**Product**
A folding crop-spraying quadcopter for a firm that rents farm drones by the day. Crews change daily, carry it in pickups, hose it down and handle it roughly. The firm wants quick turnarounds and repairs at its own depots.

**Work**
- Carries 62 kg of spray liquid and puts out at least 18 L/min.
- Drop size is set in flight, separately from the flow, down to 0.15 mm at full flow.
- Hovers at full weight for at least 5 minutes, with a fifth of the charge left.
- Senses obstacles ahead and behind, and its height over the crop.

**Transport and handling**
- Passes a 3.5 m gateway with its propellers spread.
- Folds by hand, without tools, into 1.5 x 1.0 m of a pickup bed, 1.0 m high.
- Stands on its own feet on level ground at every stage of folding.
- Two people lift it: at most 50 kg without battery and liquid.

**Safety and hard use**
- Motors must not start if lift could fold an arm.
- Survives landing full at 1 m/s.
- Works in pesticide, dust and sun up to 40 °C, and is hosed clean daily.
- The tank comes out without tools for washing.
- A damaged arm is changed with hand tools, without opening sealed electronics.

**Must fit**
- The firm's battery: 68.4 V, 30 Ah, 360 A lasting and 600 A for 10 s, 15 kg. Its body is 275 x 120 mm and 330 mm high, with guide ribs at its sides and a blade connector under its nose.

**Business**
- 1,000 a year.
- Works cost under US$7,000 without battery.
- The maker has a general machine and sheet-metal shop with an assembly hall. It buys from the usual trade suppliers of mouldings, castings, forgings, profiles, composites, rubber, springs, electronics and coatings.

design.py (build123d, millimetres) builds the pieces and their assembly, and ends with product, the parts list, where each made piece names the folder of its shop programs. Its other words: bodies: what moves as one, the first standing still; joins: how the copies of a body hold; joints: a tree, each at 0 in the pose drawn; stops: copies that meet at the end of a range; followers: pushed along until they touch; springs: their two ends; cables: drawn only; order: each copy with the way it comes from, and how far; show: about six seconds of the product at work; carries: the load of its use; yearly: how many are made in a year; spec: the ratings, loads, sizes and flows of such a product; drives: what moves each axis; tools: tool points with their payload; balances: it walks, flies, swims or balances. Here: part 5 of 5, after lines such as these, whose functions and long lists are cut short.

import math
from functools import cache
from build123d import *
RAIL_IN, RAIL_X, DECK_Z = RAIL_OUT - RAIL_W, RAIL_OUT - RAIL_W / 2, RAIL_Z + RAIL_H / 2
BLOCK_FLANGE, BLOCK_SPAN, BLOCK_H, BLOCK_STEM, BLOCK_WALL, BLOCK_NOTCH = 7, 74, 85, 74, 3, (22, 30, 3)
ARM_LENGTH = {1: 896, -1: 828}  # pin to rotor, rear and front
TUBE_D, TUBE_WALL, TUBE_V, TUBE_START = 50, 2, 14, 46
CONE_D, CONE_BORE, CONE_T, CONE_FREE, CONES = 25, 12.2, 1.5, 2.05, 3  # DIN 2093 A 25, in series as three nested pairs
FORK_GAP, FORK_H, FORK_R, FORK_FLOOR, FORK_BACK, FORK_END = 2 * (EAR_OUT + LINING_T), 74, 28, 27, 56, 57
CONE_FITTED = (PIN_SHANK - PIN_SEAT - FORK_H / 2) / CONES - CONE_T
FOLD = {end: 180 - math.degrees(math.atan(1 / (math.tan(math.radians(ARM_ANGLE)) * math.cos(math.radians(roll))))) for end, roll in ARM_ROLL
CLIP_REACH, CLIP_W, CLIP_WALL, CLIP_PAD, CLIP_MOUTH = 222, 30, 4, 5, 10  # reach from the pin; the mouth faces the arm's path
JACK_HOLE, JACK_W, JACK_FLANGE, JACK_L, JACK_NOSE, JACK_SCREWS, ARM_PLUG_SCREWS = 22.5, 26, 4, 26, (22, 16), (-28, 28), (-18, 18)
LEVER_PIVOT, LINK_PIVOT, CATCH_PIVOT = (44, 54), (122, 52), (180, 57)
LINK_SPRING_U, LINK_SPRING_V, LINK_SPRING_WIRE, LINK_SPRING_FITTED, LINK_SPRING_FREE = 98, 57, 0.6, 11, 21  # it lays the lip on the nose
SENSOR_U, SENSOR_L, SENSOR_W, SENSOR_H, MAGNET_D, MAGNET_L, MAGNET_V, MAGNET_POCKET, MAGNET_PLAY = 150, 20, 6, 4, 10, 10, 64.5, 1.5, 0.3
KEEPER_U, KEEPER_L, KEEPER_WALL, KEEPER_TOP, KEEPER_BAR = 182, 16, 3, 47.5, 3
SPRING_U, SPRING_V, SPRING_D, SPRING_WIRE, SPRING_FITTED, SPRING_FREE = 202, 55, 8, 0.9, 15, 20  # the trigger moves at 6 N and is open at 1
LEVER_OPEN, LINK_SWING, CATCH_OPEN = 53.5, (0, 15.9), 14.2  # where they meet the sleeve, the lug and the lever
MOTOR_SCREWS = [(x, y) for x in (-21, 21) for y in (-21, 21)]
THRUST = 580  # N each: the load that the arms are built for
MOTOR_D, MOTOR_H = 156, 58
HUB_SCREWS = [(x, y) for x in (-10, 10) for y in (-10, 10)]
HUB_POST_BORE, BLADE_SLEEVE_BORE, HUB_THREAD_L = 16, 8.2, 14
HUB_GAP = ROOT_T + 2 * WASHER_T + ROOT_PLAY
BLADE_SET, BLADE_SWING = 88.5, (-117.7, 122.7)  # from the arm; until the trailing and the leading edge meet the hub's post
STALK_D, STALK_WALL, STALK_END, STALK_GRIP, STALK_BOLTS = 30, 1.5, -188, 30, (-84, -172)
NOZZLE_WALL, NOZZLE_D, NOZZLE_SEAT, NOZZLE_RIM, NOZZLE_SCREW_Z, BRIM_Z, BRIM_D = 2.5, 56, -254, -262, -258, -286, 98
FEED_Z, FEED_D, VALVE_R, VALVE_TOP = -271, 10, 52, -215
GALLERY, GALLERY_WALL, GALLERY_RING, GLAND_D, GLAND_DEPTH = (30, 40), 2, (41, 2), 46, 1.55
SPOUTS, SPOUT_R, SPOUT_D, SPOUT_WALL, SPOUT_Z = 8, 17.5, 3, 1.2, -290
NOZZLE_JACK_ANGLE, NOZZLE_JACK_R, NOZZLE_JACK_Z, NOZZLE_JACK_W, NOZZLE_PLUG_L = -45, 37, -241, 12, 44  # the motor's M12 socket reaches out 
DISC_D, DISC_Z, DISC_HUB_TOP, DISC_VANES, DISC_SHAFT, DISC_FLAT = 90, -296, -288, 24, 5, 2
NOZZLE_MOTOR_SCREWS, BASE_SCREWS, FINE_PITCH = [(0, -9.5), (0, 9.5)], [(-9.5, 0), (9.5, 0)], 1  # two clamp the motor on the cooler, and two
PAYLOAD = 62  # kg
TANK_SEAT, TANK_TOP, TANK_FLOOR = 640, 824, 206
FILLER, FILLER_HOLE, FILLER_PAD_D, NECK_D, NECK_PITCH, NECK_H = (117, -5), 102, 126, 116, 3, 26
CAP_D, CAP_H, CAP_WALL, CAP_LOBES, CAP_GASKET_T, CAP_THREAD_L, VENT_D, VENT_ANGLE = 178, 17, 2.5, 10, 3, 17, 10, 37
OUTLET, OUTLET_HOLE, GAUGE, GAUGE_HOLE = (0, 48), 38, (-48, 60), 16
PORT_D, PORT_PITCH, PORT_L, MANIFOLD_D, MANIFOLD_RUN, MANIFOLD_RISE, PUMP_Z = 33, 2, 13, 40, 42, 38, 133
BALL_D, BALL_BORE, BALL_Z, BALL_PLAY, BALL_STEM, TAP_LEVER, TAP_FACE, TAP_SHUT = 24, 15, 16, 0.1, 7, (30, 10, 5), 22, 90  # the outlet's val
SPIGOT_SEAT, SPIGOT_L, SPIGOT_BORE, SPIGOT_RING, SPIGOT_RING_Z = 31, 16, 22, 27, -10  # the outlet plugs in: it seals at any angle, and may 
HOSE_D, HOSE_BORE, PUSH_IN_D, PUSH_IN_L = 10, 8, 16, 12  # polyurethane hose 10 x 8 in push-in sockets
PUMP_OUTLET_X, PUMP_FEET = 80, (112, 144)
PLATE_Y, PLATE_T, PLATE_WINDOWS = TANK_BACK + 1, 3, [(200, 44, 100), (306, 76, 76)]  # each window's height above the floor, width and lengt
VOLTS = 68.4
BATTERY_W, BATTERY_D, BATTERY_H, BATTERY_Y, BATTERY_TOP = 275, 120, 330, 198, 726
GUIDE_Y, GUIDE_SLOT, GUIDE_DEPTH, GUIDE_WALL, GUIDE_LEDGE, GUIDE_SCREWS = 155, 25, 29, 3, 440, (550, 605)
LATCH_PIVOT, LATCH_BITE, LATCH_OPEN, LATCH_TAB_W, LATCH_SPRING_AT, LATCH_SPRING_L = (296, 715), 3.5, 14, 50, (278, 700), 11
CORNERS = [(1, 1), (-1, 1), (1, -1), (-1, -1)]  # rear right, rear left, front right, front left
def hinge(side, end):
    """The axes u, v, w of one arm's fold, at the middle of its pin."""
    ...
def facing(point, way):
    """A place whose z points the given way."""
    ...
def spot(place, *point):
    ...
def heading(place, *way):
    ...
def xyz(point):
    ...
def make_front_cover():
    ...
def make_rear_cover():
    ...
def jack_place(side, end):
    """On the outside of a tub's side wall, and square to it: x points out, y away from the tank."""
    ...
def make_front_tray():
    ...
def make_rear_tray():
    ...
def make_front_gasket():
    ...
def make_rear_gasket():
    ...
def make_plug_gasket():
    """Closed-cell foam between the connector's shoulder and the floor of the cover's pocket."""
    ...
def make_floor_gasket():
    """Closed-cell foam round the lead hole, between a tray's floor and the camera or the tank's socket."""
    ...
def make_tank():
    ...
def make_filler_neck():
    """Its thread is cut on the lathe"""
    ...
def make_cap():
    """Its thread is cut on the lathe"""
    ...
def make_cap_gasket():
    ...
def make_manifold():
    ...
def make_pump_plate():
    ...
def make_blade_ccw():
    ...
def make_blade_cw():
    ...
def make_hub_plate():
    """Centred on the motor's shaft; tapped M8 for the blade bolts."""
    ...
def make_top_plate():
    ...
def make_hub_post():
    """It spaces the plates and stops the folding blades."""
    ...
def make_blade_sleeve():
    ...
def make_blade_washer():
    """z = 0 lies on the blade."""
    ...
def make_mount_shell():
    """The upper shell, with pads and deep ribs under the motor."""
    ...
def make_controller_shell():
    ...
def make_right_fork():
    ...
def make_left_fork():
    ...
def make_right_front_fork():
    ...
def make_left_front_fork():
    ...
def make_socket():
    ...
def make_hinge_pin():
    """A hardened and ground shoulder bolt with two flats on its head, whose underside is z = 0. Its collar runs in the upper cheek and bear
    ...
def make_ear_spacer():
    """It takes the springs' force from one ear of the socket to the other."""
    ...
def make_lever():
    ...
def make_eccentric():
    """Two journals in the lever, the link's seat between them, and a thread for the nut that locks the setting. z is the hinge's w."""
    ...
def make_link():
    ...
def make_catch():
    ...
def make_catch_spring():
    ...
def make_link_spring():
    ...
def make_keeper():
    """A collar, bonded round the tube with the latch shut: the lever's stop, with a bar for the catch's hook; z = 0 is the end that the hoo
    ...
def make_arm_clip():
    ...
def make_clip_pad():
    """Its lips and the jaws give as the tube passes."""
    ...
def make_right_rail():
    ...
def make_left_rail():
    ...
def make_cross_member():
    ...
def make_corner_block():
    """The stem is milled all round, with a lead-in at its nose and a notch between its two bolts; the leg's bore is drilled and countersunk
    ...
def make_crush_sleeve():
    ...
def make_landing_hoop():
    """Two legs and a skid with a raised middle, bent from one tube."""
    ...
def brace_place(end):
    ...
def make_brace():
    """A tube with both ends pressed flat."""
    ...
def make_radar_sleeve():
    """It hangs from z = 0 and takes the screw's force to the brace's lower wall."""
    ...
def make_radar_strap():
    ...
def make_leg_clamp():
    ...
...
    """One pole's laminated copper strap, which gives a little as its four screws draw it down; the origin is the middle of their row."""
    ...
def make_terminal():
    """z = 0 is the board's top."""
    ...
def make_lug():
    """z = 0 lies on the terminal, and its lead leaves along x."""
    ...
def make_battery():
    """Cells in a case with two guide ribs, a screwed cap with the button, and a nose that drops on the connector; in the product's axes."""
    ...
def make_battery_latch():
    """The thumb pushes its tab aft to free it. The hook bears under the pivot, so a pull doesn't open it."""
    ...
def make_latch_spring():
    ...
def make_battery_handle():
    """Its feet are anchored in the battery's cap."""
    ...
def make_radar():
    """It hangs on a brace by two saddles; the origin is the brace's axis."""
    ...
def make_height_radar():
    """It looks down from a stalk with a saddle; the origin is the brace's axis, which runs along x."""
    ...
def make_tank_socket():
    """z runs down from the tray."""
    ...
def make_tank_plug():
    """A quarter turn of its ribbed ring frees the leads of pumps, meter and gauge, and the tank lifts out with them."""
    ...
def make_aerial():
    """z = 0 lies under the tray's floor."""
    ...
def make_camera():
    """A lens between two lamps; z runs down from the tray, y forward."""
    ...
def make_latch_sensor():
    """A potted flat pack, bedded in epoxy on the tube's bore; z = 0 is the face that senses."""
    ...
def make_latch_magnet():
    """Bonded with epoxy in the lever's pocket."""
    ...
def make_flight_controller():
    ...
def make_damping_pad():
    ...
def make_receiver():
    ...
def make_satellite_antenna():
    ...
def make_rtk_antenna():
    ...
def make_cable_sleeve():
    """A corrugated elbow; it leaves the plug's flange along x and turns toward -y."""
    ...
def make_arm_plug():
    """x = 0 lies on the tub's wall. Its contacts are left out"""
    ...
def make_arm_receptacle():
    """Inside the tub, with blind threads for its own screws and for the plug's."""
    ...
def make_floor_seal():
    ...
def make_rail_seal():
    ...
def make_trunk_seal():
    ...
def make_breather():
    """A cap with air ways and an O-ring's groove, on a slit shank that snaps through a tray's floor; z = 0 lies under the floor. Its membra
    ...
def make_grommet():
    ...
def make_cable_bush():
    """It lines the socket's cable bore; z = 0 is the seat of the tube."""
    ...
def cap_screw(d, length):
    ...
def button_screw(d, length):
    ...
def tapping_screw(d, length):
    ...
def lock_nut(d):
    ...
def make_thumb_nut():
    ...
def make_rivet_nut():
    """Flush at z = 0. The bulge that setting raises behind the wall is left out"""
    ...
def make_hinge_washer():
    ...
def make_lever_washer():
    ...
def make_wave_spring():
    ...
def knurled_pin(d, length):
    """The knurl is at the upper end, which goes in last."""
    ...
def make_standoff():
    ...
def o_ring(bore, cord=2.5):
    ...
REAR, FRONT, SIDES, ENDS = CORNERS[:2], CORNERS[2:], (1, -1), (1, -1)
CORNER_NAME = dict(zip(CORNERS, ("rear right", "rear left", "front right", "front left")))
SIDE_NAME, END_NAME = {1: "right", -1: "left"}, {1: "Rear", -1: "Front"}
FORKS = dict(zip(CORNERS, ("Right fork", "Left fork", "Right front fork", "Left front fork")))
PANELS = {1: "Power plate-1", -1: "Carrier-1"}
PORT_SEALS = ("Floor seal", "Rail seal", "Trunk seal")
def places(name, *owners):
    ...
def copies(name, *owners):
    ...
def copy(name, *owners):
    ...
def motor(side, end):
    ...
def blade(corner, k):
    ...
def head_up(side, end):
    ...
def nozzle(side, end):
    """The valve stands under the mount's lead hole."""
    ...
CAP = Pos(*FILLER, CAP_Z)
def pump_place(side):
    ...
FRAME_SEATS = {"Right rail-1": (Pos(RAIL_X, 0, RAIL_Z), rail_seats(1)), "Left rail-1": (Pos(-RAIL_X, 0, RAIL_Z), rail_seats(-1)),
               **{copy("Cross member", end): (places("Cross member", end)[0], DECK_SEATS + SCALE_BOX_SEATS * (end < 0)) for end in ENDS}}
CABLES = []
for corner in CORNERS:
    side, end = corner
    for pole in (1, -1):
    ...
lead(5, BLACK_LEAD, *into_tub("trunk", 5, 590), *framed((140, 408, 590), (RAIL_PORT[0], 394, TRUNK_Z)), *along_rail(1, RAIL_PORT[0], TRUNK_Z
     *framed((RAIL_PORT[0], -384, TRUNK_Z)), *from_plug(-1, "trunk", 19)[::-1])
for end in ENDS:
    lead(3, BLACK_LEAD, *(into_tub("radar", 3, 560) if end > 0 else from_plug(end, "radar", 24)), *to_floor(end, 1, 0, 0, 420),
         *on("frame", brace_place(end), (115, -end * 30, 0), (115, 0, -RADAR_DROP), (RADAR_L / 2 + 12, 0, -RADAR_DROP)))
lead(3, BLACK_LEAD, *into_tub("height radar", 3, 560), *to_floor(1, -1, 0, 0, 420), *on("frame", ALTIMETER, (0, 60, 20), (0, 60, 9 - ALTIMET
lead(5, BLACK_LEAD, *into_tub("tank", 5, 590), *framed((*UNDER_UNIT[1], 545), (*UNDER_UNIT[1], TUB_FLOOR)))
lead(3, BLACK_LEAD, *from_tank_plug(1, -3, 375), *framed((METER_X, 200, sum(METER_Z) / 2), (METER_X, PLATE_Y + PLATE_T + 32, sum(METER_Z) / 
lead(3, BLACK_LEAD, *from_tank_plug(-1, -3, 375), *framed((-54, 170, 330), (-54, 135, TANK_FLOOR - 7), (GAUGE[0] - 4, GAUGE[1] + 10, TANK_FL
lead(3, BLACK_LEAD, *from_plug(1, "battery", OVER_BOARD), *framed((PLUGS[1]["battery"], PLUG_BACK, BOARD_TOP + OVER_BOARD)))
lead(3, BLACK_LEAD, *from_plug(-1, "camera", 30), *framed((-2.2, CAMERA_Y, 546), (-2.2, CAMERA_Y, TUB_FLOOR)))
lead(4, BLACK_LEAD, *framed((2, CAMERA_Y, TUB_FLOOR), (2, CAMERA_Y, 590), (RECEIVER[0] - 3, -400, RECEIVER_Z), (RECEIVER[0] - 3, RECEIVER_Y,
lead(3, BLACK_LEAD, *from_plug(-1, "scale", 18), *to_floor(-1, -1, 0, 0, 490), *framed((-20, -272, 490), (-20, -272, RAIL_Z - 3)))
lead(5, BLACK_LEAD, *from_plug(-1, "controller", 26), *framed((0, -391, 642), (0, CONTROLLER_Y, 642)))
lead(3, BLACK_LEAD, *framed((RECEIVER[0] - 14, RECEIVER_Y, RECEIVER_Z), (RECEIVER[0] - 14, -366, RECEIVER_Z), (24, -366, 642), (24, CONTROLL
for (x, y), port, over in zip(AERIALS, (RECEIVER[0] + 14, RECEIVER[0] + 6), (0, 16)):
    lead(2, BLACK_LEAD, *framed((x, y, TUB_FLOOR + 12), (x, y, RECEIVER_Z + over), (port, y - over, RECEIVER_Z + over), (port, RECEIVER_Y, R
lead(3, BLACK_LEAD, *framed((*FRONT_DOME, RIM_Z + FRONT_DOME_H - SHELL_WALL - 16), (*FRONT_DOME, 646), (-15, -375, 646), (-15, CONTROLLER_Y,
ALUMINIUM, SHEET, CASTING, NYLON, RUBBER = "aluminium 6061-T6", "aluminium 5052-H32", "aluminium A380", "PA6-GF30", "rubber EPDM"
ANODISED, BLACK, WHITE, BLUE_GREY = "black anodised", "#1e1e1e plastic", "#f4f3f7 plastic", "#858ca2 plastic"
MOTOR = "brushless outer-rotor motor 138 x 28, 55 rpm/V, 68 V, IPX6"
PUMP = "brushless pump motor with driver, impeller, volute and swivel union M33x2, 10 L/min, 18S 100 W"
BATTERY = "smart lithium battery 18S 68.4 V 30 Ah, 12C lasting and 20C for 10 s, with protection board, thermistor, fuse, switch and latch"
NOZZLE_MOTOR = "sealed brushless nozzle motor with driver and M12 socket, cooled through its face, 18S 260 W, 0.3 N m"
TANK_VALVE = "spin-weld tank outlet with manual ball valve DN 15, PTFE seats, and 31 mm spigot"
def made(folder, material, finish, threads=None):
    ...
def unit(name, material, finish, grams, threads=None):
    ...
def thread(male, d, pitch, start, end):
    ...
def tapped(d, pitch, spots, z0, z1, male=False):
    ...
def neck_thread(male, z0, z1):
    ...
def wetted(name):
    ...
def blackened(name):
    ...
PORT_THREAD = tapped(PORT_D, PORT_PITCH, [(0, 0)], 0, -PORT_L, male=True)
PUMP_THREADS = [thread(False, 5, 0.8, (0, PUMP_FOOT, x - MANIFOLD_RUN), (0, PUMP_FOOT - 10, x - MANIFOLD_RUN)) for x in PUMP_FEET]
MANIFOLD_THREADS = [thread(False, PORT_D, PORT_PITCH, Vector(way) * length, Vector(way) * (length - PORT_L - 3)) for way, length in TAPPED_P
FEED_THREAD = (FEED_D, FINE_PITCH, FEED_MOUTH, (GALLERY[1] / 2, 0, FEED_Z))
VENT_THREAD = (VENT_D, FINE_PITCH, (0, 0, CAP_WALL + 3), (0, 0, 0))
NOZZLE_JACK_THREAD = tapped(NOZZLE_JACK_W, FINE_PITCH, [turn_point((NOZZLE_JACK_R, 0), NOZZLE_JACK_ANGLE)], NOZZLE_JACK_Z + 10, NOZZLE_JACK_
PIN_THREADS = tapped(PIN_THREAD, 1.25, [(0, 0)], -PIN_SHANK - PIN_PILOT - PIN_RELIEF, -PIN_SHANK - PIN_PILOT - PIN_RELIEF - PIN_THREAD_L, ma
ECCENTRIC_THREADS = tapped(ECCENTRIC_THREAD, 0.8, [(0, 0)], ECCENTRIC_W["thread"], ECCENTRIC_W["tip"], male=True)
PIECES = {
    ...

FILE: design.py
    "Battery latch": unit(BATTERY, "PA6-GF30", "#8d9299 plastic", 9),
    "Latch spring": unit(BATTERY, "stainless steel 304", "stainless steel", 1),
    "Tank": made("tank", "HDPE", WHITE),
    "Filler neck": made("filler_neck", "HDPE", WHITE, neck_thread(True, NECK_H, NECK_H - CAP_THREAD_L)),
    "Filler strainer": unit("filler strainer basket 102 mm", "PP", BLACK, 35),
    "Cap": made("cap", "PP", BLACK, [*neck_thread(False, -CAP_THREAD_L, -CAP_GASKET_T), thread(False, *VENT_THREAD)]),
    "Cap gasket": made("cap_gasket", "foam", "black rubber"),
    "Vent": unit("breather valve M10x1 with swivel elbow", "PP", "dark grey plastic", 12, [thread(True, *VENT_THREAD)]),
    "Level gauge": unit("capacitive level gauge 480 mm in a spin-weld sheath, CAN, 12 V", "HDPE", BLACK, 70),
    "Tank insert": unit("spin-weld boss with blind stainless insert M5", "HDPE", WHITE, 3, tapped(5, 0.8, [(0, 0)], 1, -11.5)),
    "Tank tie": unit("nylon webbing tie 24 mm with side-release buckle and two eyes, sewn with 4 mm of slack, 1 kN", "PA6", BLACK, 18),
    "Tie screw": blackened("ISO7380 M4x12"),
    "Tie bolt": wetted("ISO4762 M5x12"),
    "Tank outlet": unit(TANK_VALVE, "HDPE", WHITE, 30),
    "Outlet ball": unit(TANK_VALVE, "PP", BLACK, 6),
    "Outlet ring": {"bought": "ORING 27x2.5", "material": "rubber FKM"},
    "Manifold": made("manifold", "PP", BLACK, MANIFOLD_THREADS),
    "Strainer plug": unit("line strainer plug M33x2, 50 mesh", "PP", BLACK, 35, PORT_THREAD),
    "Port ring": {"bought": "ORING 33x2.5", "material": "rubber FKM"},
    "Pump": unit(PUMP, "PP", BLACK, 400, PORT_THREAD + PUMP_THREADS),
    "Impeller": unit(PUMP, "PP", BLACK, 90),
    "Pump plate": made("pump_plate", SHEET, ANODISED),
    "Pump screw": wetted("ISO4762 M5x12"),
    "Flow meter": unit("twin electromagnetic flow meter 2 x 12 L/min, CAN, 12 V", "PP", BLACK, 230),
    "Meter screw": wetted("ISO4762 M5x16"),
    "Socket": made("socket", ALUMINIUM, ANODISED),
    "Rear tube": unit("carbon tube 50 x 46 x 780, glass-lined end, drilled", "carbon fibre", "#2c2c2c plastic", 420),
    "Front tube": unit("carbon tube 50 x 46 x 712, glass-lined end, drilled", "carbon fibre", "#2c2c2c plastic", 390),
    "Hinge bush": unit("flanged plain bush 12 x 14 x 10", "phosphor bronze", "bronze", 4),
    "Ear spacer": made("ear_spacer", ALUMINIUM, ANODISED),
    "Hinge lining": unit("moulded friction lining 35 x 20 x 1.2, coefficient 0.45 dry and 0.35 wet", "phenolic laminate", "#4a3f35 plastic", 1.5),
    "Disc spring": unit(f"disc spring DIN 2093 A 25, stainless, free height {CONE_FREE}, 1.9 kN at {CONE_FITTED:.2f}", "stainless spring steel 301", "stainless steel", 4.4),
    "Socket screw": blackened("ISO7380 M5x10"),
    "Cable bush": unit("snap-in nylon cable bush 35 x 12", "PA6", BLACK, 2),
    "Hinge pin": made("hinge_pin", "stainless steel 420", "stainless steel", PIN_THREADS),
    "Hinge washer": wetted("ISO7089 M8"),
    "Hinge nut": wetted("ISO7040 M8"),
    "Keeper": made("keeper", NYLON, BLACK),

    "Hose saddle": unit("bond-on saddle clip for 10 mm hose on 50 mm tube", "PA6", BLACK, 2),
    "Lever": made("lever", CASTING, "black paint"),
    "Link": made("link", "stainless steel 304", "stainless steel"),
    "Catch": made("catch", ALUMINIUM, ANODISED),
    "Lever pin": unit("hardened stainless knurled pin 6 x 70", "stainless steel 420", "stainless steel", 15),
    "Lever washer": wetted("DIN137 M6"),
    "Eccentric": made("eccentric", "stainless steel 303", "stainless steel", ECCENTRIC_THREADS),
    "Eccentric nut": wetted("ISO7040 M5"),
    "Catch pin": unit("hardened stainless knurled pin 4 x 20", "stainless steel 420", "stainless steel", 2),
    "Catch spring": made("catch_spring", "stainless steel 304", "stainless steel"),
    "Link spring": made("link_spring", "stainless steel 304", "stainless steel"),
    "Latch sensor": unit("two-wire Hall switch, 8 mT, potted flat pack with lead, 5 V, IP67", "PBT-GF30", BLACK, 3),
    "Latch magnet": unit("neodymium magnet N42SH 10 x 10, epoxy coated", "neodymium", "black paint", 6),
    "Mount shell": made("mount_shell", CASTING, "black paint"),
    "Controller shell": made("controller_shell", CASTING, "black paint"),
    "Mount bolt": blackened("ISO4762 M5x20"),
    "Mount nut": wetted("ISO7040 M5"),
    "Controller": unit("field-oriented motor controller 18S, 150 A peak, isolated PWM input, potted on a finned heat sink, IPX6", "aluminium", "black paint", 400,
                       tapped(6, 1, MOTOR_SCREWS, FLANGE_TOP, FLANGE_TOP + 12)),
    "Controller screw": blackened("ISO4762 M5x12"),
    "Arm lamp": unit("arm lamp 12 V 1 W", "PC", BLACK, 50),
    "Lamp screw": blackened("ISO7380 M4x12"),
    "Motor stator": unit(MOTOR, "aluminium", "black paint", 870, tapped(6, 1, MOTOR_SCREWS, 0, 11)),
    "Motor winding": unit(MOTOR, "copper", "copper", 490),
    "Bearing outer ring": unit(MOTOR, "bearing steel 100Cr6", "steel", 20),
    "Bearing inner ring": unit(MOTOR, "bearing steel 100Cr6", "steel", 10),
    "Motor rotor": unit(MOTOR, "aluminium", "black paint", 750, tapped(5, 0.8, HUB_SCREWS, MOTOR_H, MOTOR_H - HUB_THREAD_L)),
    "Motor screw": blackened("ISO4762 M6x16"),
    "Hub plate": made("hub_plate", ALUMINIUM, ANODISED),
    "Hub post": made("hub_post", ALUMINIUM, ANODISED),
    "Top plate": made("top_plate", ALUMINIUM, ANODISED),
    "Hub screw": blackened("ISO7380 M5x50"),
    "Blade bolt": blackened("ISO7380 M8x40"),
    "Blade sleeve": made("blade_sleeve", "stainless steel 303", "stainless steel"),
    "Blade washer": made("blade_washer", "acetal (POM)", BLACK),
    "Wave spring": unit("wave spring 24 x 17, free height 2.4, 150 N at 1.1", "stainless steel 304", "stainless steel", 1),
    "Blade CCW": made("blade_ccw", "PA66+PA6I-GF50", BLACK),
    "Blade CW": made("blade_cw", "PA66+PA6I-GF50", BLACK),
    "Stalk flange": made("stalk_flange", NYLON, BLACK),
    "Flange screw": blackened("ISO7380 M6x12"),
    "Stalk": made("stalk", ALUMINIUM, ANODISED),
    "Stalk bolt": wetted("ISO4762 M4x45"),
    "Stalk nut": wetted("ISO10511 M4"),
    "Nozzle housing": made("nozzle_housing", NYLON, BLACK),
    "Nozzle cooler": made("nozzle_cooler", ALUMINIUM, ANODISED, [thread(False, *FEED_THREAD)]),
    "Nozzle ring": {"bought": "ORING 41x2", "material": "rubber FKM"},
    "Nozzle base": made("nozzle_base", NYLON, BLACK),
    "Base screw": wetted("ISO4762 M3x12"),
    "Nozzle screw": wetted("ISO7380 M3x8"),
    "Nozzle motor": unit(NOZZLE_MOTOR, "aluminium", "black paint", 150, tapped(3, 0.5, NOZZLE_MOTOR_SCREWS + BASE_SCREWS, NOZZLE_SEAT, NOZZLE_SEAT + 7) + NOZZLE_JACK_THREAD),
    "Nozzle plug": unit("keyed M12 cable plug, 4 poles, 250 V 6 A, IP67", "PA6-GF30", BLACK, 10, tapped(NOZZLE_JACK_W, FINE_PITCH, [(0, 0)], 0, 8)),
    "Nozzle rotor": unit(NOZZLE_MOTOR, "stainless steel 316", "stainless steel", 85, tapped(DISC_SHAFT, 0.8, [(0, 0)], DISC_Z - 8, DISC_Z, male=True)),
    "Nozzle motor screw": wetted("ISO4762 M3x10"),
    "Spray disc": made("spray_disc", NYLON, BLACK),
    "Disc nut": wetted("ISO7040 M5"),
    "Drip valve": unit("drip-stop diaphragm valve with swivel stem M10x1, FKM", "PP", BLACK, 20, [thread(True, *FEED_THREAD)]),
}

# ---------------------------------------------------------------- how they move and hold
UP, DOWN = (0, 0, 1), (0, 0, -1)
LAID_BACK = {1: 168, -1: 176}  # the blades lie along their arms; folded, it is 1290 x 830
BODIES, JOINS, JOINTS, STOPS, DRIVES, SPRINGS, FOLLOWERS = {"frame": ["Right rail-1"]}, [], [], [], [], [], []


def all_of(names, *owners):
    return [one for name in names for one in copies(name, *owners)]


def join(how, names, other):
    JOINS.extend([name, other, how] for name in names)


def pivot(name, on, place, **words):
    """A hinge about the z of a place; the body that it moves has its name."""
    JOINTS.append({"name": name, "type": "hinge", "on": on, "moves": name, "at": xyz(place.position), "axis": xyz(heading(place, 0, 0, 1)), **words})


def stop(joint, at, *between):
    STOPS.append({"joint": joint, "at": at, "between": list(between)})


def fork_of(corner):
    return copy(FORKS[corner])


def tube_of(corner):
    return copy(f"{END_NAME[corner[1]]} tube", corner)


def blade_of(corner, k):
    return copy("Blade CCW" if corner[0] == corner[1] else "Blade CW", (corner, k))


def unlatched(corner):
    return {f"{CORNER_NAME[corner]} catch": CATCH_OPEN, f"{CORNER_NAME[corner]} lever": LEVER_OPEN}


def stowed(corner):
    """Both blades swung together, and turned back along the arm."""
    where, hand = CORNER_NAME[corner], corner[0] * corner[1]
    return {f"{where} rotor": LAID_BACK[corner[1]] * hand, **{f"{where} blade {k + 1}": (180 * k - BLADE_SET) * hand for k in (0, 1)}}


def ready_to_fold(corner):
    """The front arm goes first, and the rear arm then passes over it."""
    front = (corner[0], -1)
    first = {} if corner == front else {**unlatched(front), **stowed(front), f"{CORNER_NAME[front]} arm": -FOLD[-1]}
    return {**first, **stowed(corner), **unlatched(corner)}


for corner, where in CORNER_NAME.items():
    side, end = corner
    arm, lever, link, catch, hub = (f"{where} {part}" for part in ("arm", "lever", "link", "catch", "rotor"))
    BODIES[arm] = all_of(("Socket", "Rear tube", "Front tube", "Hinge bush", "Ear spacer", "Hinge lining", "Cable bush", "Socket screw", "Keeper", "Hose saddle", "Mount shell", "Controller shell",
                          "Mount bolt", "Mount nut", "Controller", "Controller screw", "Arm lamp", "Lamp screw", "Motor stator", "Motor winding", "Bearing outer ring", "Motor screw", "Grommet",
                          "Stalk flange", "Flange screw", "Stalk", "Stalk bolt", "Stalk nut", "Nozzle housing", "Nozzle cooler", "Nozzle ring", "Nozzle base", "Base screw", "Nozzle screw",
                          "Nozzle motor", "Nozzle plug", "Nozzle motor screw", "Drip valve", "Latch sensor"), corner)
    BODIES[lever] = all_of(("Lever", "Eccentric", "Eccentric nut", "Catch pin", "Catch spring", "Link spring", "Latch magnet"), corner)  # the eccentric is set once and locked, so it has no joint
    BODIES[link], BODIES[catch] = copies("Link", corner), copies("Catch", corner)
    BODIES[hub] = [*all_of(("Motor rotor", "Bearing inner ring", "Hub plate", "Hub post", "Top plate", "Hub screw", "Blade bolt", "Blade sleeve", "Wave spring"), corner),
                   *copies("Blade washer", (corner, 0), (corner, 1))]
    pivot(arm, "frame", hinge(*corner), range=[-FOLD[end], 0], holds_by=[copy("Link", corner), copy("Socket", corner)], after=ready_to_fold(corner))
    pivot(lever, "frame", hinge(*corner) * Pos(*LEVER_PIVOT), range=[0, LEVER_OPEN], after={catch: CATCH_OPEN}, holds_by=[copy("Catch", corner), copy("Keeper", corner)])
    pivot(link, lever, hinge(*corner) * Pos(*LINK_PIVOT), range=list(LINK_SWING))
    FOLLOWERS.append({"joint": link, "between": [copy("Link", corner), copy("Socket", corner)], "toward": 1})
    pivot(catch, lever, hinge(*corner) * Pos(*CATCH_PIVOT), range=[0, CATCH_OPEN])
    pivot(hub, arm, motor(*corner))
    stop(arm, 0, copy("Socket", corner), fork_of(corner))
    stop(arm, -FOLD[end], tube_of(corner), copy("Clip pad", corner))
    stop(lever, 0, copy("Lever", corner), copy("Keeper", corner))
    SPRINGS.append({"copy": copy("Catch spring", corner), "from": [catch, xyz(spot(hinge(*corner), SPRING_U, SPRING_V, 0))],
                    "to": [lever, xyz(spot(hinge(*corner), SPRING_U, SPRING_V + SPRING_FITTED, 0))]})
    SPRINGS.append({"copy": copy("Link spring", corner), "from": [link, xyz(spot(hinge(*corner), LINK_SPRING_U, LINK_SPRING_V, 0))],
                    "to": [lever, xyz(spot(hinge(*corner), LINK_SPRING_U, LINK_SPRING_V + LINK_SPRING_FITTED, 0))]})
    DRIVES.append({"joint": hub, "by": [copy("Motor stator", corner), copy("Motor rotor", corner)], "rated": 15.5, "peak": 26, "speed": 3100 * 6, "brake": False})
    for k in (0, 1):
        name = f"{where} blade {k + 1}"
        BODIES[name] = [blade_of(corner, k)]
        swing = sorted(angle * side * end for angle in BLADE_SWING)
        pivot(name, hub, blade(corner, k), range=swing, holds_by=[copies("Blade washer", (corner, k))[1], blade_of(corner, k)])
        for angle in swing:
            stop(name, angle, blade_of(corner, k), copy("Hub post", corner))
    join("glue", copies("Corner block", corner), copy("Cross member", end))
    join("press", copies("Hinge bush", corner), copy("Socket", corner))
    join("glue", copies("Hinge lining", corner), copy("Socket", corner))
    join("glue", all_of(("Socket", "Keeper", "Hose saddle", "Latch sensor"), corner), tube_of(corner))
    join("glue", copies("Latch magnet", corner), copy("Lever", corner))
    join("press", copies("Lever pin", corner), fork_of(corner))
    join("press", copies("Catch pin", corner), copy("Lever", corner))
    join("snap", copies("Cable bush", corner), copy("Socket", corner))
    join("snap", copies("Grommet", corner), copy("Controller shell", corner))
    join("glue", copies("Clip pad", corner), copy("Arm clip", corner))

for side in SIDES:
    corner, disc, impeller = (side, 1), f"{SIDE_NAME[side]} disc", f"{SIDE_NAME[side]} impeller"
    BODIES[disc], BODIES[impeller] = all_of(("Nozzle rotor", "Spray disc", "Disc nut"), corner), copies("Impeller", side)
    pivot(disc, f"{CORNER_NAME[corner]} arm", nozzle(*corner) * Pos(0, 0, NOZZLE_SEAT))
    pivot(impeller, "frame", pump_place(side) * Pos(0, 0, 80))
    # The driver draws 260 W at most, of which 221 reach the disc: 7700 rpm and drops of 0.13 mm at 10 L/min, the top speed under 1.5 L/min.
    # The other 39 W pass through the cooler into the liquid, at 2 to 3 W/K
    DRIVES.append({"joint": disc, "by": all_of(("Nozzle motor", "Nozzle rotor"), corner), "rated": 0.3, "peak": 0.45, "speed": 20000 * 6, "brake": False})
    DRIVES.append({"joint": impeller, "by": all_of(("Pump", "Impeller"), side), "rated": 0.1, "peak": 0.2, "speed": 9000 * 6, "brake": False})
    join("glue", copies("Foot", side), copy("Landing hoop", side))
for member in FRAME_SEATS:
    join("crimp", copies("Rivet nut", member), member)
for end in ENDS:
    join("press", copies("Standoff", end), PANELS[end])
    join("snap", all_of((*PORT_SEALS, "Breather"), end), f"{END_NAME[end]} tray-1")
join("press", copies("Terminal"), "Power board-1")
join("glue", ["Damping pad-1", "Receiver-1"], PANELS[-1])
join("glue", ["Flight controller-1"], "Damping pad-1")
join("clamp", ["Height radar-1", "Radar strap-1"], copy("Brace", 1))
join("glue", ["Satellite antenna-1"], "Front cover-1")
join("glue", copies("Positioning antenna"), "Rear cover-1")
join("weld", ["Filler neck-1", "Tank outlet-1", "Level gauge-1", *copies("Tank insert")], "Tank-1")
join("rests", ["Filler strainer-1"], "Filler neck-1")
join("press", ["Cap gasket-1"], "Cap-1")
JOINS += [["Tank-1", cell, "rests"] for cell in copies("Load cell")]  # its keys and the rails locate it, and two ties keep it down
BODIES["battery"], BODIES["battery latch"], BODIES["cap"] = ["Battery-1", "Battery handle-1", "Latch spring-1"], ["Battery latch-1"], ["Cap-1", "Cap gasket-1", "Vent-1"]
JOINTS += [{"name": "battery", "type": "slide", "on": "frame", "moves": "battery", "at": [0, GUIDE_Y, DECK_Z], "axis": UP, "range": [0, BATTERY_H], "comes_out": True,
            "after": {"battery latch": LATCH_OPEN}, "holds_by": "hand"},  # unlatched, it is lifted by its handle, and drops back on the guides' ledges
           {"name": "cap", "type": "screw", "on": "frame", "moves": "cap", "at": xyz(CAP.position), "axis": UP, "pitch": NECK_PITCH, "range": [0, 6 * 360], "comes_out": True,
            "holds_by": ["Cap gasket-1", "Filler neck-1"]}]
BODIES["tank valve"] = ["Outlet ball-1"]
pivot("tank valve", "frame", places("Outlet ball")[0] * facing((0, 0, 0), (0, -1, 0)), range=[0, TAP_SHUT], holds_by=["Outlet ball-1", "Tank outlet-1"])
for angle in (0, TAP_SHUT):
    stop("tank valve", angle, "Outlet ball-1", "Tank outlet-1")
pivot("battery latch", "battery", facing((0, *LATCH_PIVOT), (-1, 0, 0)), range=[0, LATCH_OPEN])
SPRINGS.append({"copy": "Latch spring-1", "from": ["battery", [0, *LATCH_SPRING_AT]], "to": ["battery latch", [0, LATCH_SPRING_AT[0] + LATCH_SPRING_L, LATCH_SPRING_AT[1]]]})


# ---------------------------------------------------------------- order of assembly
# Screws in tapped metal go in with thread locker, and those through a tray or cover with sealant under the head, as do the aerials
def put(names, way=None, travel=0):
    names = [names] if isinstance(names, str) else names
    return {"put": names, **({"from": xyz(way), "travel": travel} if way else {})}


def along(name, travel, *owners, way=1):
    """The copies of a piece, each along its own z; those that come the same way go in one step."""
    steps = {}
    for one, at in zip(copies(name, *owners), places(name, *owners)):
        steps.setdefault(tuple(xyz(heading(at, 0, 0, way))), []).append(one)
    return [put(names, way, travel) for way, names in steps.items()]


def group(name, steps, way, travel):
    return [{"group": name, "steps": steps}, put("@" + name, way, travel)]


def side_steps(side):
    """A rail with its forks and corner blocks. No cross member is there yet, so a straight driver reaches the fork bolts."""
    corners = [(side, end) for end in ENDS]
    return [put(f"{SIDE_NAME[side].title()} rail-1"), *along("Crush sleeve", 30, *corners, way=-1), put(copies("Corner block", *corners), (-side, 0, 0), 20),
            put([fork_of(corner) for corner in corners], (side, 0, 0), 20), *along("Fork bolt", 52, *corners)]


def frame_steps():
    """The frame is bolted up on a flat jig, where its epoxy sets."""
    steps = [*side_steps(1), put(copies("Cross member"), (-1, 0, 0), BLOCK_STEM), *group("Left side", side_steps(-1), (-1, 0, 0), BLOCK_STEM)]
    steps += [*along("Block bolt", 52), *along("Block nut", 12), *along("Rivet nut", 10)]
    for corner in CORNERS:
        clip = [put(copy("Arm clip", corner)), *along("Clip pad", CLIP_W, corner)]
        steps += group(f"{CORNER_NAME[corner]} clip", clip, (corner[0], 0, 0), 20)
    for name, travel in (("Clip screw", 15), ("Battery guide", 20), ("Guide screw", 30), ("Load cell", 20), ("Cell screw", 20), ("Scale box", 20), ("Scale box screw", 60),
                         ("Right coupler", 20), ("Left coupler", 20), ("Coupler screw", 30)):
        steps += along(name, travel)
    return steps


def gear_steps():
    steps = [put(copies("Landing hoop"), DOWN, 100), *along("Leg bolt", 57), *along("Thumb nut", 20), *(put(copies("Foot", side), -hoop_rise(side), 30) for side in SIDES)]
    for end in ENDS:
        corners = [(side, end) for side in SIDES]
        brace = [put(copy("Brace", end)), *along("Radar sleeve", 20, end), *along("Radar", 20, end, way=-1), *along("Radar screw", 32, end)]
        if end > 0:
            brace += [*along("Height radar", 15, way=-1), *along("Radar strap", 15), *along("Strap screw", 20)]
        steps += group(f"{END_NAME[end]} brace", brace, heading(brace_place(end), 0, end, 0), 30)
        steps += [put(one, heading(at, 0, 1, 0), 20) for one, at in zip(copies("Leg clamp", *corners), places("Leg clamp", *corners))]
    return [*steps, *along("Clamp bolt", 20), *along("Clamp nut", 12)]


def housing_steps(end):
    """The leads are laid with their plugs and lugs on, and the split seals are then closed round them. All that goes to an arm ends at its receptacle."""
    name, rear, corners = END_NAME[end], end > 0, [(side, end) for side in SIDES]
    under = [put(["Tank socket-1", "Tank plug-1"], DOWN, 10)] if rear else [*along("Camera", 10), *along("Aerial", 15, way=-1), *along("Aerial nut", 15)]
    tray = [put(f"{name} tray-1"), *along("Breather", 6, end, way=-1), *along("Floor gasket", 10, end), *under, *along("Floor screw", 12, end), *(step for seal in PORT_SEALS for step in along(seal, 6, end)),
            *(put(copy("Arm receptacle", corner), heading(jack_place(*corner), -1, 0, 0), 10) for corner in corners), *along("Receptacle screw", 10, *corners)]
    board = group("Power board", [put("Power board-1"), *along("Terminal", 5)], UP, 10) if rear else along("Adapter board", 10)
    panel = [put(PANELS[end]), *along("Standoff", 10, end), *board, *along("Board screw", 10, end)]
    steps = [*group(f"{name} tray", tray, (0, end, 0), 150), *along("Wing screw", 15, end), *group(f"{name} panel", panel, UP, 110)]
    if rear:
        steps.append(put(all_of(("Battery plug", "Plug tail")), UP, 65))
    for piece in ("Plug screw", "Plate screw", "Plate nut", "Terminal guard", "Lug", "Terminal screw", "Plug gasket") if rear else ("Deck screw", "Damping pad", "Flight controller", "Receiver"):
        steps += along(piece, 65)
    cover = [put(f"{name} cover-1"), *along("Positioning antenna" if rear else "Satellite antenna", 95, way=-1)]
    return [*steps, put(f"{name} gasket-1", UP, 70), *group(f"{name} cover", cover, UP, 90), *along("Cover screw", 170, end), *along("Pocket screw", 15) * rear]


def nozzle_steps(corner):
    base = [put(copy("Nozzle cooler", corner)), put(all_of(("Nozzle motor", "Nozzle rotor"), corner), UP, 55), *along("Nozzle motor screw", 35, corner),
            put(copy("Nozzle ring", corner), DOWN, 5), put(copy("Nozzle base", corner), DOWN, 50), *along("Base screw", 35, corner),
            put(copy("Drip valve", corner), heading(nozzle(*corner), 1, 0, 0), 12), put(copy("Spray disc", corner), DOWN, 25), *along("Disc nut", 10, corner)]
    return [put(copy("Stalk", corner), DOWN, STALK_GRIP + 2), put(copy("Nozzle housing", corner), DOWN, STALK_GRIP + 2), *along("Stalk bolt", 47, corner), *along("Stalk nut", 10, corner),
            *group(f"{CORNER_NAME[corner]} atomiser", base, DOWN, 60), *along("Nozzle screw", 15, corner), *along("Nozzle plug", 10, corner)]


def arm_steps(corner):
    where, outward = CORNER_NAME[corner], heading(hinge(*corner), 1, 0, 0)
    unit_parts = all_of(("Motor stator", "Motor winding", "Bearing outer ring", "Bearing inner ring", "Motor rotor"), corner)
    top = [put(copy("Mount shell", corner)), put(unit_parts, UP, 20), *along("Motor screw", 35, corner)]
    bottom = [put(copy("Controller shell", corner)), *along("Grommet", 6, corner), put(copy("Controller", corner), DOWN, 50), *along("Controller screw", 35, corner),
              put(all_of(("Stalk flange", "Arm lamp"), corner), DOWN, 30), *along("Flange screw", 35, corner), *along("Lamp screw", 15, corner)]
    up, (inner, outer) = heading(head_up(*corner), 0, 0, 1), copies("Hinge bush", corner)
    # The switch is set in from the root end, on a gauge stick
    tube = group(f"{where} tube", [put(tube_of(corner)), put(copy("Latch sensor", corner), -outward, SENSOR_U + SENSOR_L - TUBE_START)], outward, 80)
    arm = [put(copy("Socket", corner)), {"put": [inner], "path": [xyz(up * 12), xyz(outward * -35)]}, put(outer, up, 12), *along("Hinge lining", 5, corner),
           put(copy("Ear spacer", corner), -outward, 35), *along("Cable bush", 95, corner), *tube, *along("Socket screw", 12, corner),
           put(copy("Keeper", corner), outward, ARM_LENGTH[corner[1]] - KEEPER_U), *group(f"{where} motor", top, UP, 30), *group(f"{where} controller", bottom, DOWN, 30),
           *along("Mount bolt", 35, corner), *along("Mount nut", 35, corner), *(nozzle_steps(corner) if corner in REAR else []),
           *(put(one, heading(at, 1, 0, 0), 10) for one, at in zip(copies("Hose saddle", corner), places("Hose saddle", corner)))]
    inside = -heading(hinge(*corner), 0, 1, 0)
    latch = [put(copy("Lever", corner)), *along("Latch magnet", 20, corner), put(copy("Link spring", corner), inside, 25),
             put(copy("Link", corner), inside, 25), *along("Eccentric", 32, corner), *along("Eccentric nut", 10, corner),
             put(copy("Catch spring", corner), inside, 8),
             put(copy("Catch", corner), inside, 20), *along("Catch pin", 22, corner)]
    return [*group(f"{where} arm", arm, outward, 70), *along("Hinge pin", 100, corner), *(put(one, -up, 27) for one in copies("Disc spring", corner)),
            *along("Hinge washer", 20, corner), *along("Hinge nut", 20, corner), put(all_of(("Arm plug", "Cable sleeve"), corner), heading(jack_place(*corner), 1, 0, 0), JACK_NOSE[1] + 1),
            *along("Arm plug screw", 14, corner),
            {"group": f"{where} latch", "steps": latch}, {"put": [f"@{where} latch"], "path": [xyz(outward * 4), xyz(inside * -30)]}, put(copies("Lever washer", corner), -inside, 20),
            *along("Lever pin", FORK_H, corner)]


def rotor_steps(corner):
    washers = copies("Blade washer", (corner, 0), (corner, 1))
    layers = [copies("Hub plate", corner), copies("Hub post", corner), copies("Blade sleeve", corner), washers[0::2], [blade_of(corner, k) for k in (0, 1)], washers[1::2],
              copies("Wave spring", corner), copies("Top plate", corner)]
    return [*(put(layer, UP, HUB_GAP + 2) for layer in layers), *along("Hub screw", 52, corner), *along("Blade bolt", 42, corner)]


def tank_steps():
    rings = [put(one, heading(at, 0, 0, 1), 5) for one, at in zip(copies("Port ring"), places("Port ring"))]
    pumps = [put("Manifold-1"), *rings, *(put(all_of(("Pump", "Impeller"), side), (side, 0, 0), 20) for side in SIDES), *along("Strainer plug", 70)]
    tank = [put("Tank-1"), put("Filler neck-1", UP, 10), put(["Tank outlet-1", "Outlet ball-1"], DOWN, 10), put("Outlet ring-1", DOWN, 10), *along("Tank insert", 15), put("Level gauge-1", DOWN, 485), *group("Pumps", pumps, DOWN, 20),
            put("Pump plate-1", (0, 1, 0), 12), *along("Pump screw", 12), put("Flow meter-1", (0, 1, 0), 10), *along("Meter screw", 35), put("Filler strainer-1", UP, 120)]
    cap = [put("Cap-1"), put("Cap gasket-1", DOWN, 20), put("Vent-1", UP, 12)]
    return [*group("Tank", tank, UP, 630), *along("Tank tie", 20), *along("Tie screw", 15), *along("Tie bolt", 15), put(copies("Hose plug"), DOWN, PUSH_IN_L + 2), *group("Cap", cap, UP, 20)]


ORDER = [*frame_steps(), *gear_steps(), *(step for end in ENDS for step in housing_steps(end)), *(step for corner in CORNERS for step in arm_steps(corner)),
         *tank_steps(), *(step for corner in CORNERS for step in rotor_steps(corner)), put(BODIES["battery"] + BODIES["battery latch"], UP, BATTERY_H + 20)]


def at_work(turns):
    """Neighbouring rotors turn opposite ways; pumps and discs run."""
    return {**{f"{where} rotor": 360 * turns * side * end for (side, end), where in CORNER_NAME.items()},
            **{f"{name} {part}": 540 * turns for name in SIDE_NAME.values() for part in ("disc", "impeller")}}


def on_each(corners, part, value):
    return {f"{CORNER_NAME[corner]} {part}": value for corner in corners}


def after_work(moves):
    return {joint: value + SPRAYING.get(joint, 0) for joint, value in moves.items()}


SPRAYING = at_work(3)
SHOW = [{"move": SPRAYING, "seconds": 2.5, "steady": True},
        {"move": after_work({**on_each(CORNERS, "catch", CATCH_OPEN), **{joint: value for corner in CORNERS for joint, value in stowed(corner).items()}}), "seconds": 1},
        {"move": on_each(CORNERS, "lever", LEVER_OPEN), "seconds": 0.4},
        {"move": on_each(FRONT, "arm", -FOLD[-1]), "seconds": 1.1},
        {"move": on_each(REAR, "arm", -FOLD[1]), "seconds": 1.1}]


if __name__ == "__main__":
    assembly = Compound(children=[
        *[at * make_right_rail() for at in places("Right rail")],  # Right rail
        *[at * make_left_rail() for at in places("Left rail")],  # Left rail
        *[at * make_cross_member() for at in places("Cross member")],  # Cross member
        *[at * make_corner_block() for at in places("Corner block")],  # Corner block
        *[at * make_crush_sleeve() for at in places("Crush sleeve")],  # Crush sleeve
        *[at * cap_screw(8, 50) for at in places("Fork bolt")],  # Fork bolt
        *[at * cap_screw(8, 50) for at in places("Block bolt")],  # Block bolt
        *[at * lock_nut(8) for at in places("Block nut")],  # Block nut
        *[at * make_rivet_nut() for at in places("Rivet nut")],  # Rivet nut
        *[at * make_right_fork() for at in places("Right fork")],  # Right fork
        *[at * make_left_fork() for at in places("Left fork")],  # Left fork
        *[at * make_right_front_fork() for at in places("Right front fork")],  # Right front fork
        *[at * make_left_front_fork() for at in places("Left front fork")],  # Left front fork
        *[at * make_arm_clip() for at in places("Arm clip")],  # Arm clip
        *[at * make_clip_pad() for at in places("Clip pad")],  # Clip pad
        *[at * button_screw(4, 12) for at in places("Clip screw")],  # Clip screw
        *[at * make_battery_guide() for at in places("Battery guide")],  # Battery guide
        *[at * button_screw(4, 12) for at in places("Guide screw")],  # Guide screw
        *[at * make_load_cell() for at in places("Load cell")],  # Load cell
        *[at * button_screw(4, 12) for at in places("Cell screw")],  # Cell screw
        *[at * make_scale_box() for at in places("Scale box")],  # Scale box
        *[at * button_screw(4, 12) for at in places("Scale box screw")],  # Scale box screw
        *[at * make_right_coupler() for at in places("Right coupler")],  # Right coupler
        *[at * make_left_coupler() for at in places("Left coupler")],  # Left coupler
        *[at * make_hose_plug() for at in places("Hose plug")],  # Hose plug
        *[at * button_screw(4, 12) for at in places("Coupler screw")],  # Coupler screw
        *[at * make_landing_hoop() for at in places("Landing hoop")],  # Landing hoop
        *[at * cap_screw(6, 55) for at in places("Leg bolt")],  # Leg bolt
        *[at * make_thumb_nut() for at in places("Thumb nut")],  # Thumb nut
        *[at * make_foot() for at in places("Foot")],  # Foot
        *[at * make_leg_clamp() for at in places("Leg clamp")],  # Leg clamp
        *[at * cap_screw(5, 16) for at in places("Clamp bolt")],  # Clamp bolt
        *[at * lock_nut(5) for at in places("Clamp nut")],  # Clamp nut
        *[at * make_brace() for at in places("Brace")],  # Brace
        *[at * make_radar_sleeve() for at in places("Radar sleeve")],  # Radar sleeve
        *[at * make_radar() for at in places("Radar")],  # Radar
        *[at * cap_screw(5, 30) for at in places("Radar screw")],  # Radar screw
        *[at * make_front_tray() for at in places("Front tray")],  # Front tray
        *[at * make_rear_tray() for at in places("Rear tray")],  # Rear tray
        *[at * make_front_gasket() for at in places("Front gasket")],  # Front gasket
        *[at * make_rear_gasket() for at in places("Rear gasket")],  # Rear gasket
        *[at * make_plug_gasket() for at in places("Plug gasket")],  # Plug gasket
        *[at * make_front_cover() for at in places("Front cover")],  # Front cover
        *[at * make_rear_cover() for at in places("Rear cover")],  # Rear cover
        *[at * tapping_screw(3.5, 13) for at in places("Cover screw")],  # Cover screw
        *[at * button_screw(4, 12) for at in places("Wing screw")],  # Wing screw
        *[at * button_screw(4, 12) for at in places("Deck screw")],  # Deck screw
        *[at * button_screw(4, 16) for at in places("Plug screw")],  # Plug screw
        *[at * make_carrier() for at in places("Carrier")],  # Carrier
        *[at * make_power_plate() for at in places("Power plate")],  # Power plate
        *[at * button_screw(4, 12) for at in places("Plate screw")],  # Plate screw
        *[at * lock_nut(4) for at in places("Plate nut")],  # Plate nut
        *[at * button_screw(4, 12) for at in places("Pocket screw")],  # Pocket screw
        *[at * make_standoff() for at in places("Standoff")],  # Standoff
        *[at * cap_screw(3, 8) for at in places("Board screw")],  # Board screw
        *[at * make_power_board() for at in places("Power board")],  # Power board
        *[at * make_terminal() for at in places("Terminal")],  # Terminal
        *[at * make_terminal_guard() for at in places("Terminal guard")],  # Terminal guard
        *[at * make_lug() for at in places("Lug")],  # Lug
        *[at * button_screw(5, 8) for at in places("Terminal screw")],  # Terminal screw
        *[at * make_adapter_board() for at in places("Adapter board")],  # Adapter board
        *[at * make_damping_pad() for at in places("Damping pad")],  # Damping pad
        *[at * make_flight_controller() for at in places("Flight controller")],  # Flight controller
        *[at * make_receiver() for at in places("Receiver")],  # Receiver
        *[at * make_satellite_antenna() for at in places("Satellite antenna")],  # Satellite antenna
        *[at * make_rtk_antenna() for at in places("Positioning antenna")],  # Positioning antenna
        *[at * make_height_radar() for at in places("Height radar")],  # Height radar
        *[at * make_radar_strap() for at in places("Radar strap")],  # Radar strap
        *[at * cap_screw(4, 16) for at in places("Strap screw")],  # Strap screw
        *[at * make_tank_socket() for at in places("Tank socket")],  # Tank socket
        *[at * make_tank_plug() for at in places("Tank plug")],  # Tank plug
        *[at * make_aerial() for at in places("Aerial")],  # Aerial
        *[at * lock_nut(6) for at in places("Aerial nut")],  # Aerial nut
        *[at * make_camera() for at in places("Camera")],  # Camera
        *[at * cap_screw(4, 10) for at in places("Floor screw")],  # Floor screw
        *[at * make_grommet() for at in places("Grommet")],  # Grommet
        *[at * make_floor_gasket() for at in places("Floor gasket")],  # Floor gasket
        *[at * make_breather() for at in places("Breather")],  # Breather
        *[at * make_floor_seal() for at in places("Floor seal")],  # Floor seal
        *[at * make_rail_seal() for at in places("Rail seal")],  # Rail seal
        *[at * make_trunk_seal() for at in places("Trunk seal")],  # Trunk seal
        *[at * make_cable_sleeve() for at in places("Cable sleeve")],  # Cable sleeve
        *[at * make_arm_plug() for at in places("Arm plug")],  # Arm plug
        *[at * make_arm_receptacle() for at in places("Arm receptacle")],  # Arm receptacle
        *[at * button_screw(4, 8) for at in places("Receptacle screw")],  # Receptacle screw
        *[at * button_screw(4, 12) for at in places("Arm plug screw")],  # Arm plug screw
        *[at * make_battery_plug() for at in places("Battery plug")],  # Battery plug
        *[at * make_plug_tail() for at in places("Plug tail")],  # Plug tail
        *[at * make_battery() for at in places("Battery")],  # Battery
        *[at * make_battery_handle() for at in places("Battery handle")],  # Battery handle
        *[at * make_battery_latch() for at in places("Battery latch")],  # Battery latch
        *[at * make_latch_spring() for at in places("Latch spring")],  # Latch spring
        *[at * make_tank() for at in places("Tank")],  # Tank
        *[at * make_filler_neck() for at in places("Filler neck")],  # Filler neck
        *[at * make_filler_strainer() for at in places("Filler strainer")],  # Filler strainer
        *[at * make_cap() for at in places("Cap")],  # Cap
        *[at * make_cap_gasket() for at in places("Cap gasket")],  # Cap gasket
        *[at * make_vent() for at in places("Vent")],  # Vent
        *[at * make_level_gauge() for at in places("Level gauge")],  # Level gauge
        *[at * make_tank_insert() for at in places("Tank insert")],  # Tank insert
        *[at * make_tank_tie() for at in places("Tank tie")],  # Tank tie
        *[at * button_screw(4, 12) for at in places("Tie screw")],  # Tie screw
        *[at * cap_screw(5, 12) for at in places("Tie bolt")],  # Tie bolt
        *[at * make_tank_outlet() for at in places("Tank outlet")],  # Tank outlet
        *[at * make_outlet_ball() for at in places("Outlet ball")],  # Outlet ball
        *[at * make_manifold() for at in places("Manifold")],  # Manifold

        *[at * make_strainer_plug() for at in places("Strainer plug")],  # Strainer plug
        *[at * o_ring(PORT_D) for at in places("Port ring")],  # Port ring
        *[at * o_ring(SPIGOT_RING) for at in places("Outlet ring")],  # Outlet ring
        *[at * make_pump() for at in places("Pump")],  # Pump
        *[at * make_impeller() for at in places("Impeller")],  # Impeller
        *[at * make_pump_plate() for at in places("Pump plate")],  # Pump plate
        *[at * cap_screw(5, 12) for at in places("Pump screw")],  # Pump screw
        *[at * make_flow_meter() for at in places("Flow meter")],  # Flow meter
        *[at * cap_screw(5, 16) for at in places("Meter screw")],  # Meter screw
        *[at * make_socket() for at in places("Socket")],  # Socket
        *[at * make_rear_tube() for at in places("Rear tube")],  # Rear tube
        *[at * make_front_tube() for at in places("Front tube")],  # Front tube
        *[at * make_hinge_bush() for at in places("Hinge bush")],  # Hinge bush
        *[at * make_ear_spacer() for at in places("Ear spacer")],  # Ear spacer
        *[at * make_hinge_lining() for at in places("Hinge lining")],  # Hinge lining
        *[at * make_disc_spring() for at in places("Disc spring")],  # Disc spring
        *[at * button_screw(5, 10) for at in places("Socket screw")],  # Socket screw
        *[at * make_cable_bush() for at in places("Cable bush")],  # Cable bush
        *[at * make_hinge_pin() for at in places("Hinge pin")],  # Hinge pin
        *[at * make_hinge_washer() for at in places("Hinge washer")],  # Hinge washer
        *[at * lock_nut(8) for at in places("Hinge nut")],  # Hinge nut
        *[at * make_keeper() for at in places("Keeper")],  # Keeper
        *[at * make_hose_saddle() for at in places("Hose saddle")],  # Hose saddle
        *[at * make_lever() for at in places("Lever")],  # Lever
        *[at * make_link() for at in places("Link")],  # Link
        *[at * make_catch() for at in places("Catch")],  # Catch
        *[at * knurled_pin(6, 70) for at in places("Lever pin")],  # Lever pin
        *[at * make_lever_washer() for at in places("Lever washer")],  # Lever washer
        *[at * make_eccentric() for at in places("Eccentric")],  # Eccentric
        *[at * lock_nut(5) for at in places("Eccentric nut")],  # Eccentric nut
        *[at * knurled_pin(4, 20) for at in places("Catch pin")],  # Catch pin
        *[at * make_catch_spring() for at in places("Catch spring")],  # Catch spring
        *[at * make_link_spring() for at in places("Link spring")],  # Link spring
        *[at * make_latch_sensor() for at in places("Latch sensor")],  # Latch sensor
        *[at * make_latch_magnet() for at in places("Latch magnet")],  # Latch magnet
        *[at * make_mount_shell() for at in places("Mount shell")],  # Mount shell
        *[at * make_controller_shell() for at in places("Controller shell")],  # Controller shell
        *[at * cap_screw(5, 20) for at in places("Mount bolt")],  # Mount bolt
        *[at * lock_nut(5) for at in places("Mount nut")],  # Mount nut
        *[at * make_controller() for at in places("Controller")],  # Controller
        *[at * cap_screw(5, 12) for at in places("Controller screw")],  # Controller screw
        *[at * make_arm_lamp() for at in places("Arm lamp")],  # Arm lamp
        *[at * button_screw(4, 12) for at in places("Lamp screw")],  # Lamp screw
        *[at * make_motor_stator() for at in places("Motor stator")],  # Motor stator
        *[at * make_motor_winding() for at in places("Motor winding")],  # Motor winding
        *[at * make_bearing_outer() for at in places("Bearing outer ring")],  # Bearing outer ring
        *[at * make_bearing_inner() for at in places("Bearing inner ring")],  # Bearing inner ring
        *[at * make_motor_rotor() for at in places("Motor rotor")],  # Motor rotor
        *[at * cap_screw(6, 16) for at in places("Motor screw")],  # Motor screw
        *[at * make_hub_plate() for at in places("Hub plate")],  # Hub plate
        *[at * make_hub_post() for at in places("Hub post")],  # Hub post
        *[at * make_top_plate() for at in places("Top plate")],  # Top plate
        *[at * button_screw(5, 50) for at in places("Hub screw")],  # Hub screw
        *[at * button_screw(8, 40) for at in places("Blade bolt")],  # Blade bolt
        *[at * make_blade_sleeve() for at in places("Blade sleeve")],  # Blade sleeve
        *[at * make_blade_washer() for at in places("Blade washer")],  # Blade washer
        *[at * make_wave_spring() for at in places("Wave spring")],  # Wave spring
        *[at * make_blade_ccw() for at in places("Blade CCW")],  # Blade CCW
        *[at * make_blade_cw() for at in places("Blade CW")],  # Blade CW
        *[at * make_stalk_flange() for at in places("Stalk flange")],  # Stalk flange
        *[at * button_screw(6, 12) for at in places("Flange screw")],  # Flange screw
        *[at * make_stalk() for at in places("Stalk")],  # Stalk
        *[at * cap_screw(4, 45) for at in places("Stalk bolt")],  # Stalk bolt
        *[at * lock_nut(4) for at in places("Stalk nut")],  # Stalk nut
        *[at * make_nozzle_housing() for at in places("Nozzle housing")],  # Nozzle housing
        *[at * make_nozzle_cooler() for at in places("Nozzle cooler")],  # Nozzle cooler
        *[at * o_ring(*GALLERY_RING) for at in places("Nozzle ring")],  # Nozzle ring
        *[at * make_nozzle_base() for at in places("Nozzle base")],  # Nozzle base
        *[at * cap_screw(3, 12) for at in places("Base screw")],  # Base screw
        *[at * button_screw(3, 8) for at in places("Nozzle screw")],  # Nozzle screw
        *[at * make_nozzle_motor() for at in places("Nozzle motor")],  # Nozzle motor
        *[at * make_nozzle_plug() for at in places("Nozzle plug")],  # Nozzle plug
        *[at * make_nozzle_rotor() for at in places("Nozzle rotor")],  # Nozzle rotor
        *[at * cap_screw(3, 10) for at in places("Nozzle motor screw")],  # Nozzle motor screw
        *[at * make_spray_disc() for at in places("Spray disc")],  # Spray disc
        *[at * lock_nut(5) for at in places("Disc nut")],  # Disc nut
        *[at * make_drip_valve() for at in places("Drip valve")],  # Drip valve
    ])

product = {
    "name": "T-M65 folding crop-spraying quadcopter",
    "yearly": 1000,
    "pieces": PIECES,
    "bodies": BODIES,
    "joins": JOINS,
    "joints": JOINTS,
    "stops": STOPS,
    "drives": DRIVES,
    "tools": [{"on": "Tank-1", "at": [0, -60, 540], "payload_kg": PAYLOAD}],
    "springs": SPRINGS,
    "followers": FOLLOWERS,
    # Supply rails
    #   68.4 V: battery, 360 A lasting and 600 A for 10 s, by its connector's two 100 mm2 tails to the power board; a full hover with the spray on takes 240 A.
    #     Each small branch of it (nozzles, pumps, converters) has a ceramic cartridge fuse that breaks 10 kA at 125 V DC; a short draws 1.5 kA
    #   Flight 12 V: a fused converter on the power board, 0.8 A, by the trunk in the right rail; it feeds the flight controller's first regulator and nothing else
    #   Payload 12 V: a second fused converter, 3.3 A; each outside unit has a fuse of its own, and so has its wire in the trunk
    #   5 V: two regulators on the adapter board, to the flight controller's two inputs; the first draws on both 12 V rails through diodes, and either keeps it flying
    # Rotor motors: three phase leads each from the controller in their mount; 57 A hovering full and 145 A at full thrust by two 8 mm2 leads from the power board's terminals,
    #   the front pairs inside the rails. Each takes its speed on a PWM wire of its own from the flight controller, and shares no bus. No brakes or encoders
    # Navigation CAN, all inside the housings: positioning antennas (12 V) and battery. Satellite antenna and receiver: leads of their own to the flight controller
    # Payload CAN, isolated, at 125 kbit/s, which bears its branches: radars (12 V), scale box (5 V), nozzles (68.4 V, 3.8 A, drivers built in), and through the
    #   tank's connector the pumps (68.4 V, 1.5 A, drivers built in), flow meter and level gauge (12 V). Load cells: a lead each to the scale box
    # Camera: 12 V from the adapter board, Ethernet to the receiver, which has a coaxial lead to each aerial. Arm lamps: 12 V
    # Latch sensors: each arm's two-wire Hall switch takes 5 V, 15 mA from an arm-lock input of the flight controller, by a wire of its own in its drive's signal lead,
    #   whose ground is its return, and for a rear arm in the trunk too. The controller arms only when all four are shut; in flight an open one warns, and cuts nothing
    # Stop: the battery's button opens its output and cuts every drive; the remote disarms them, and each stops when its own signal ends
    # Plugs: each arm's loom has one at the tub's wall, outside the sealed housing, and others at its controller and at its nozzle or lamp. Nothing is potted in
    "cables": CABLES,
    "order": ORDER,
    "show": SHOW,
    "balances": True,
    "carries": [{"on": ["Tank-1"], "newtons": round(PAYLOAD * 9.81)}],
    "spec": {"grams": 49000, "size": [None, None, 872], "volts": VOLTS,
             "flows": [{"of": "water", "bar": 0.06, "in": [*OUTLET, TANK_FLOOR + 1], "out": [side * PUMP_OUTLET_X, PLATE_Y - 7, PUMP_Z], "bore": HOSE_BORE,
                        "open": {"tank valve": 0}, "shut": {"tank valve": TAP_SHUT}} for side in SIDES]
             + [{"of": "water", "bar": 0.1, "in": xyz(spot(at, VALVE_R, 0, FEED_Z + 20)), "out": xyz(spot(at, *SPOUT_PLACES[3], SPOUT_Z + 1)), "bore": 2.5} for at in places("Nozzle base")],
             "loads": [{"on": hub, "newtons": THRUST, "way": UP} for hub in copies("Top plate")]},
}
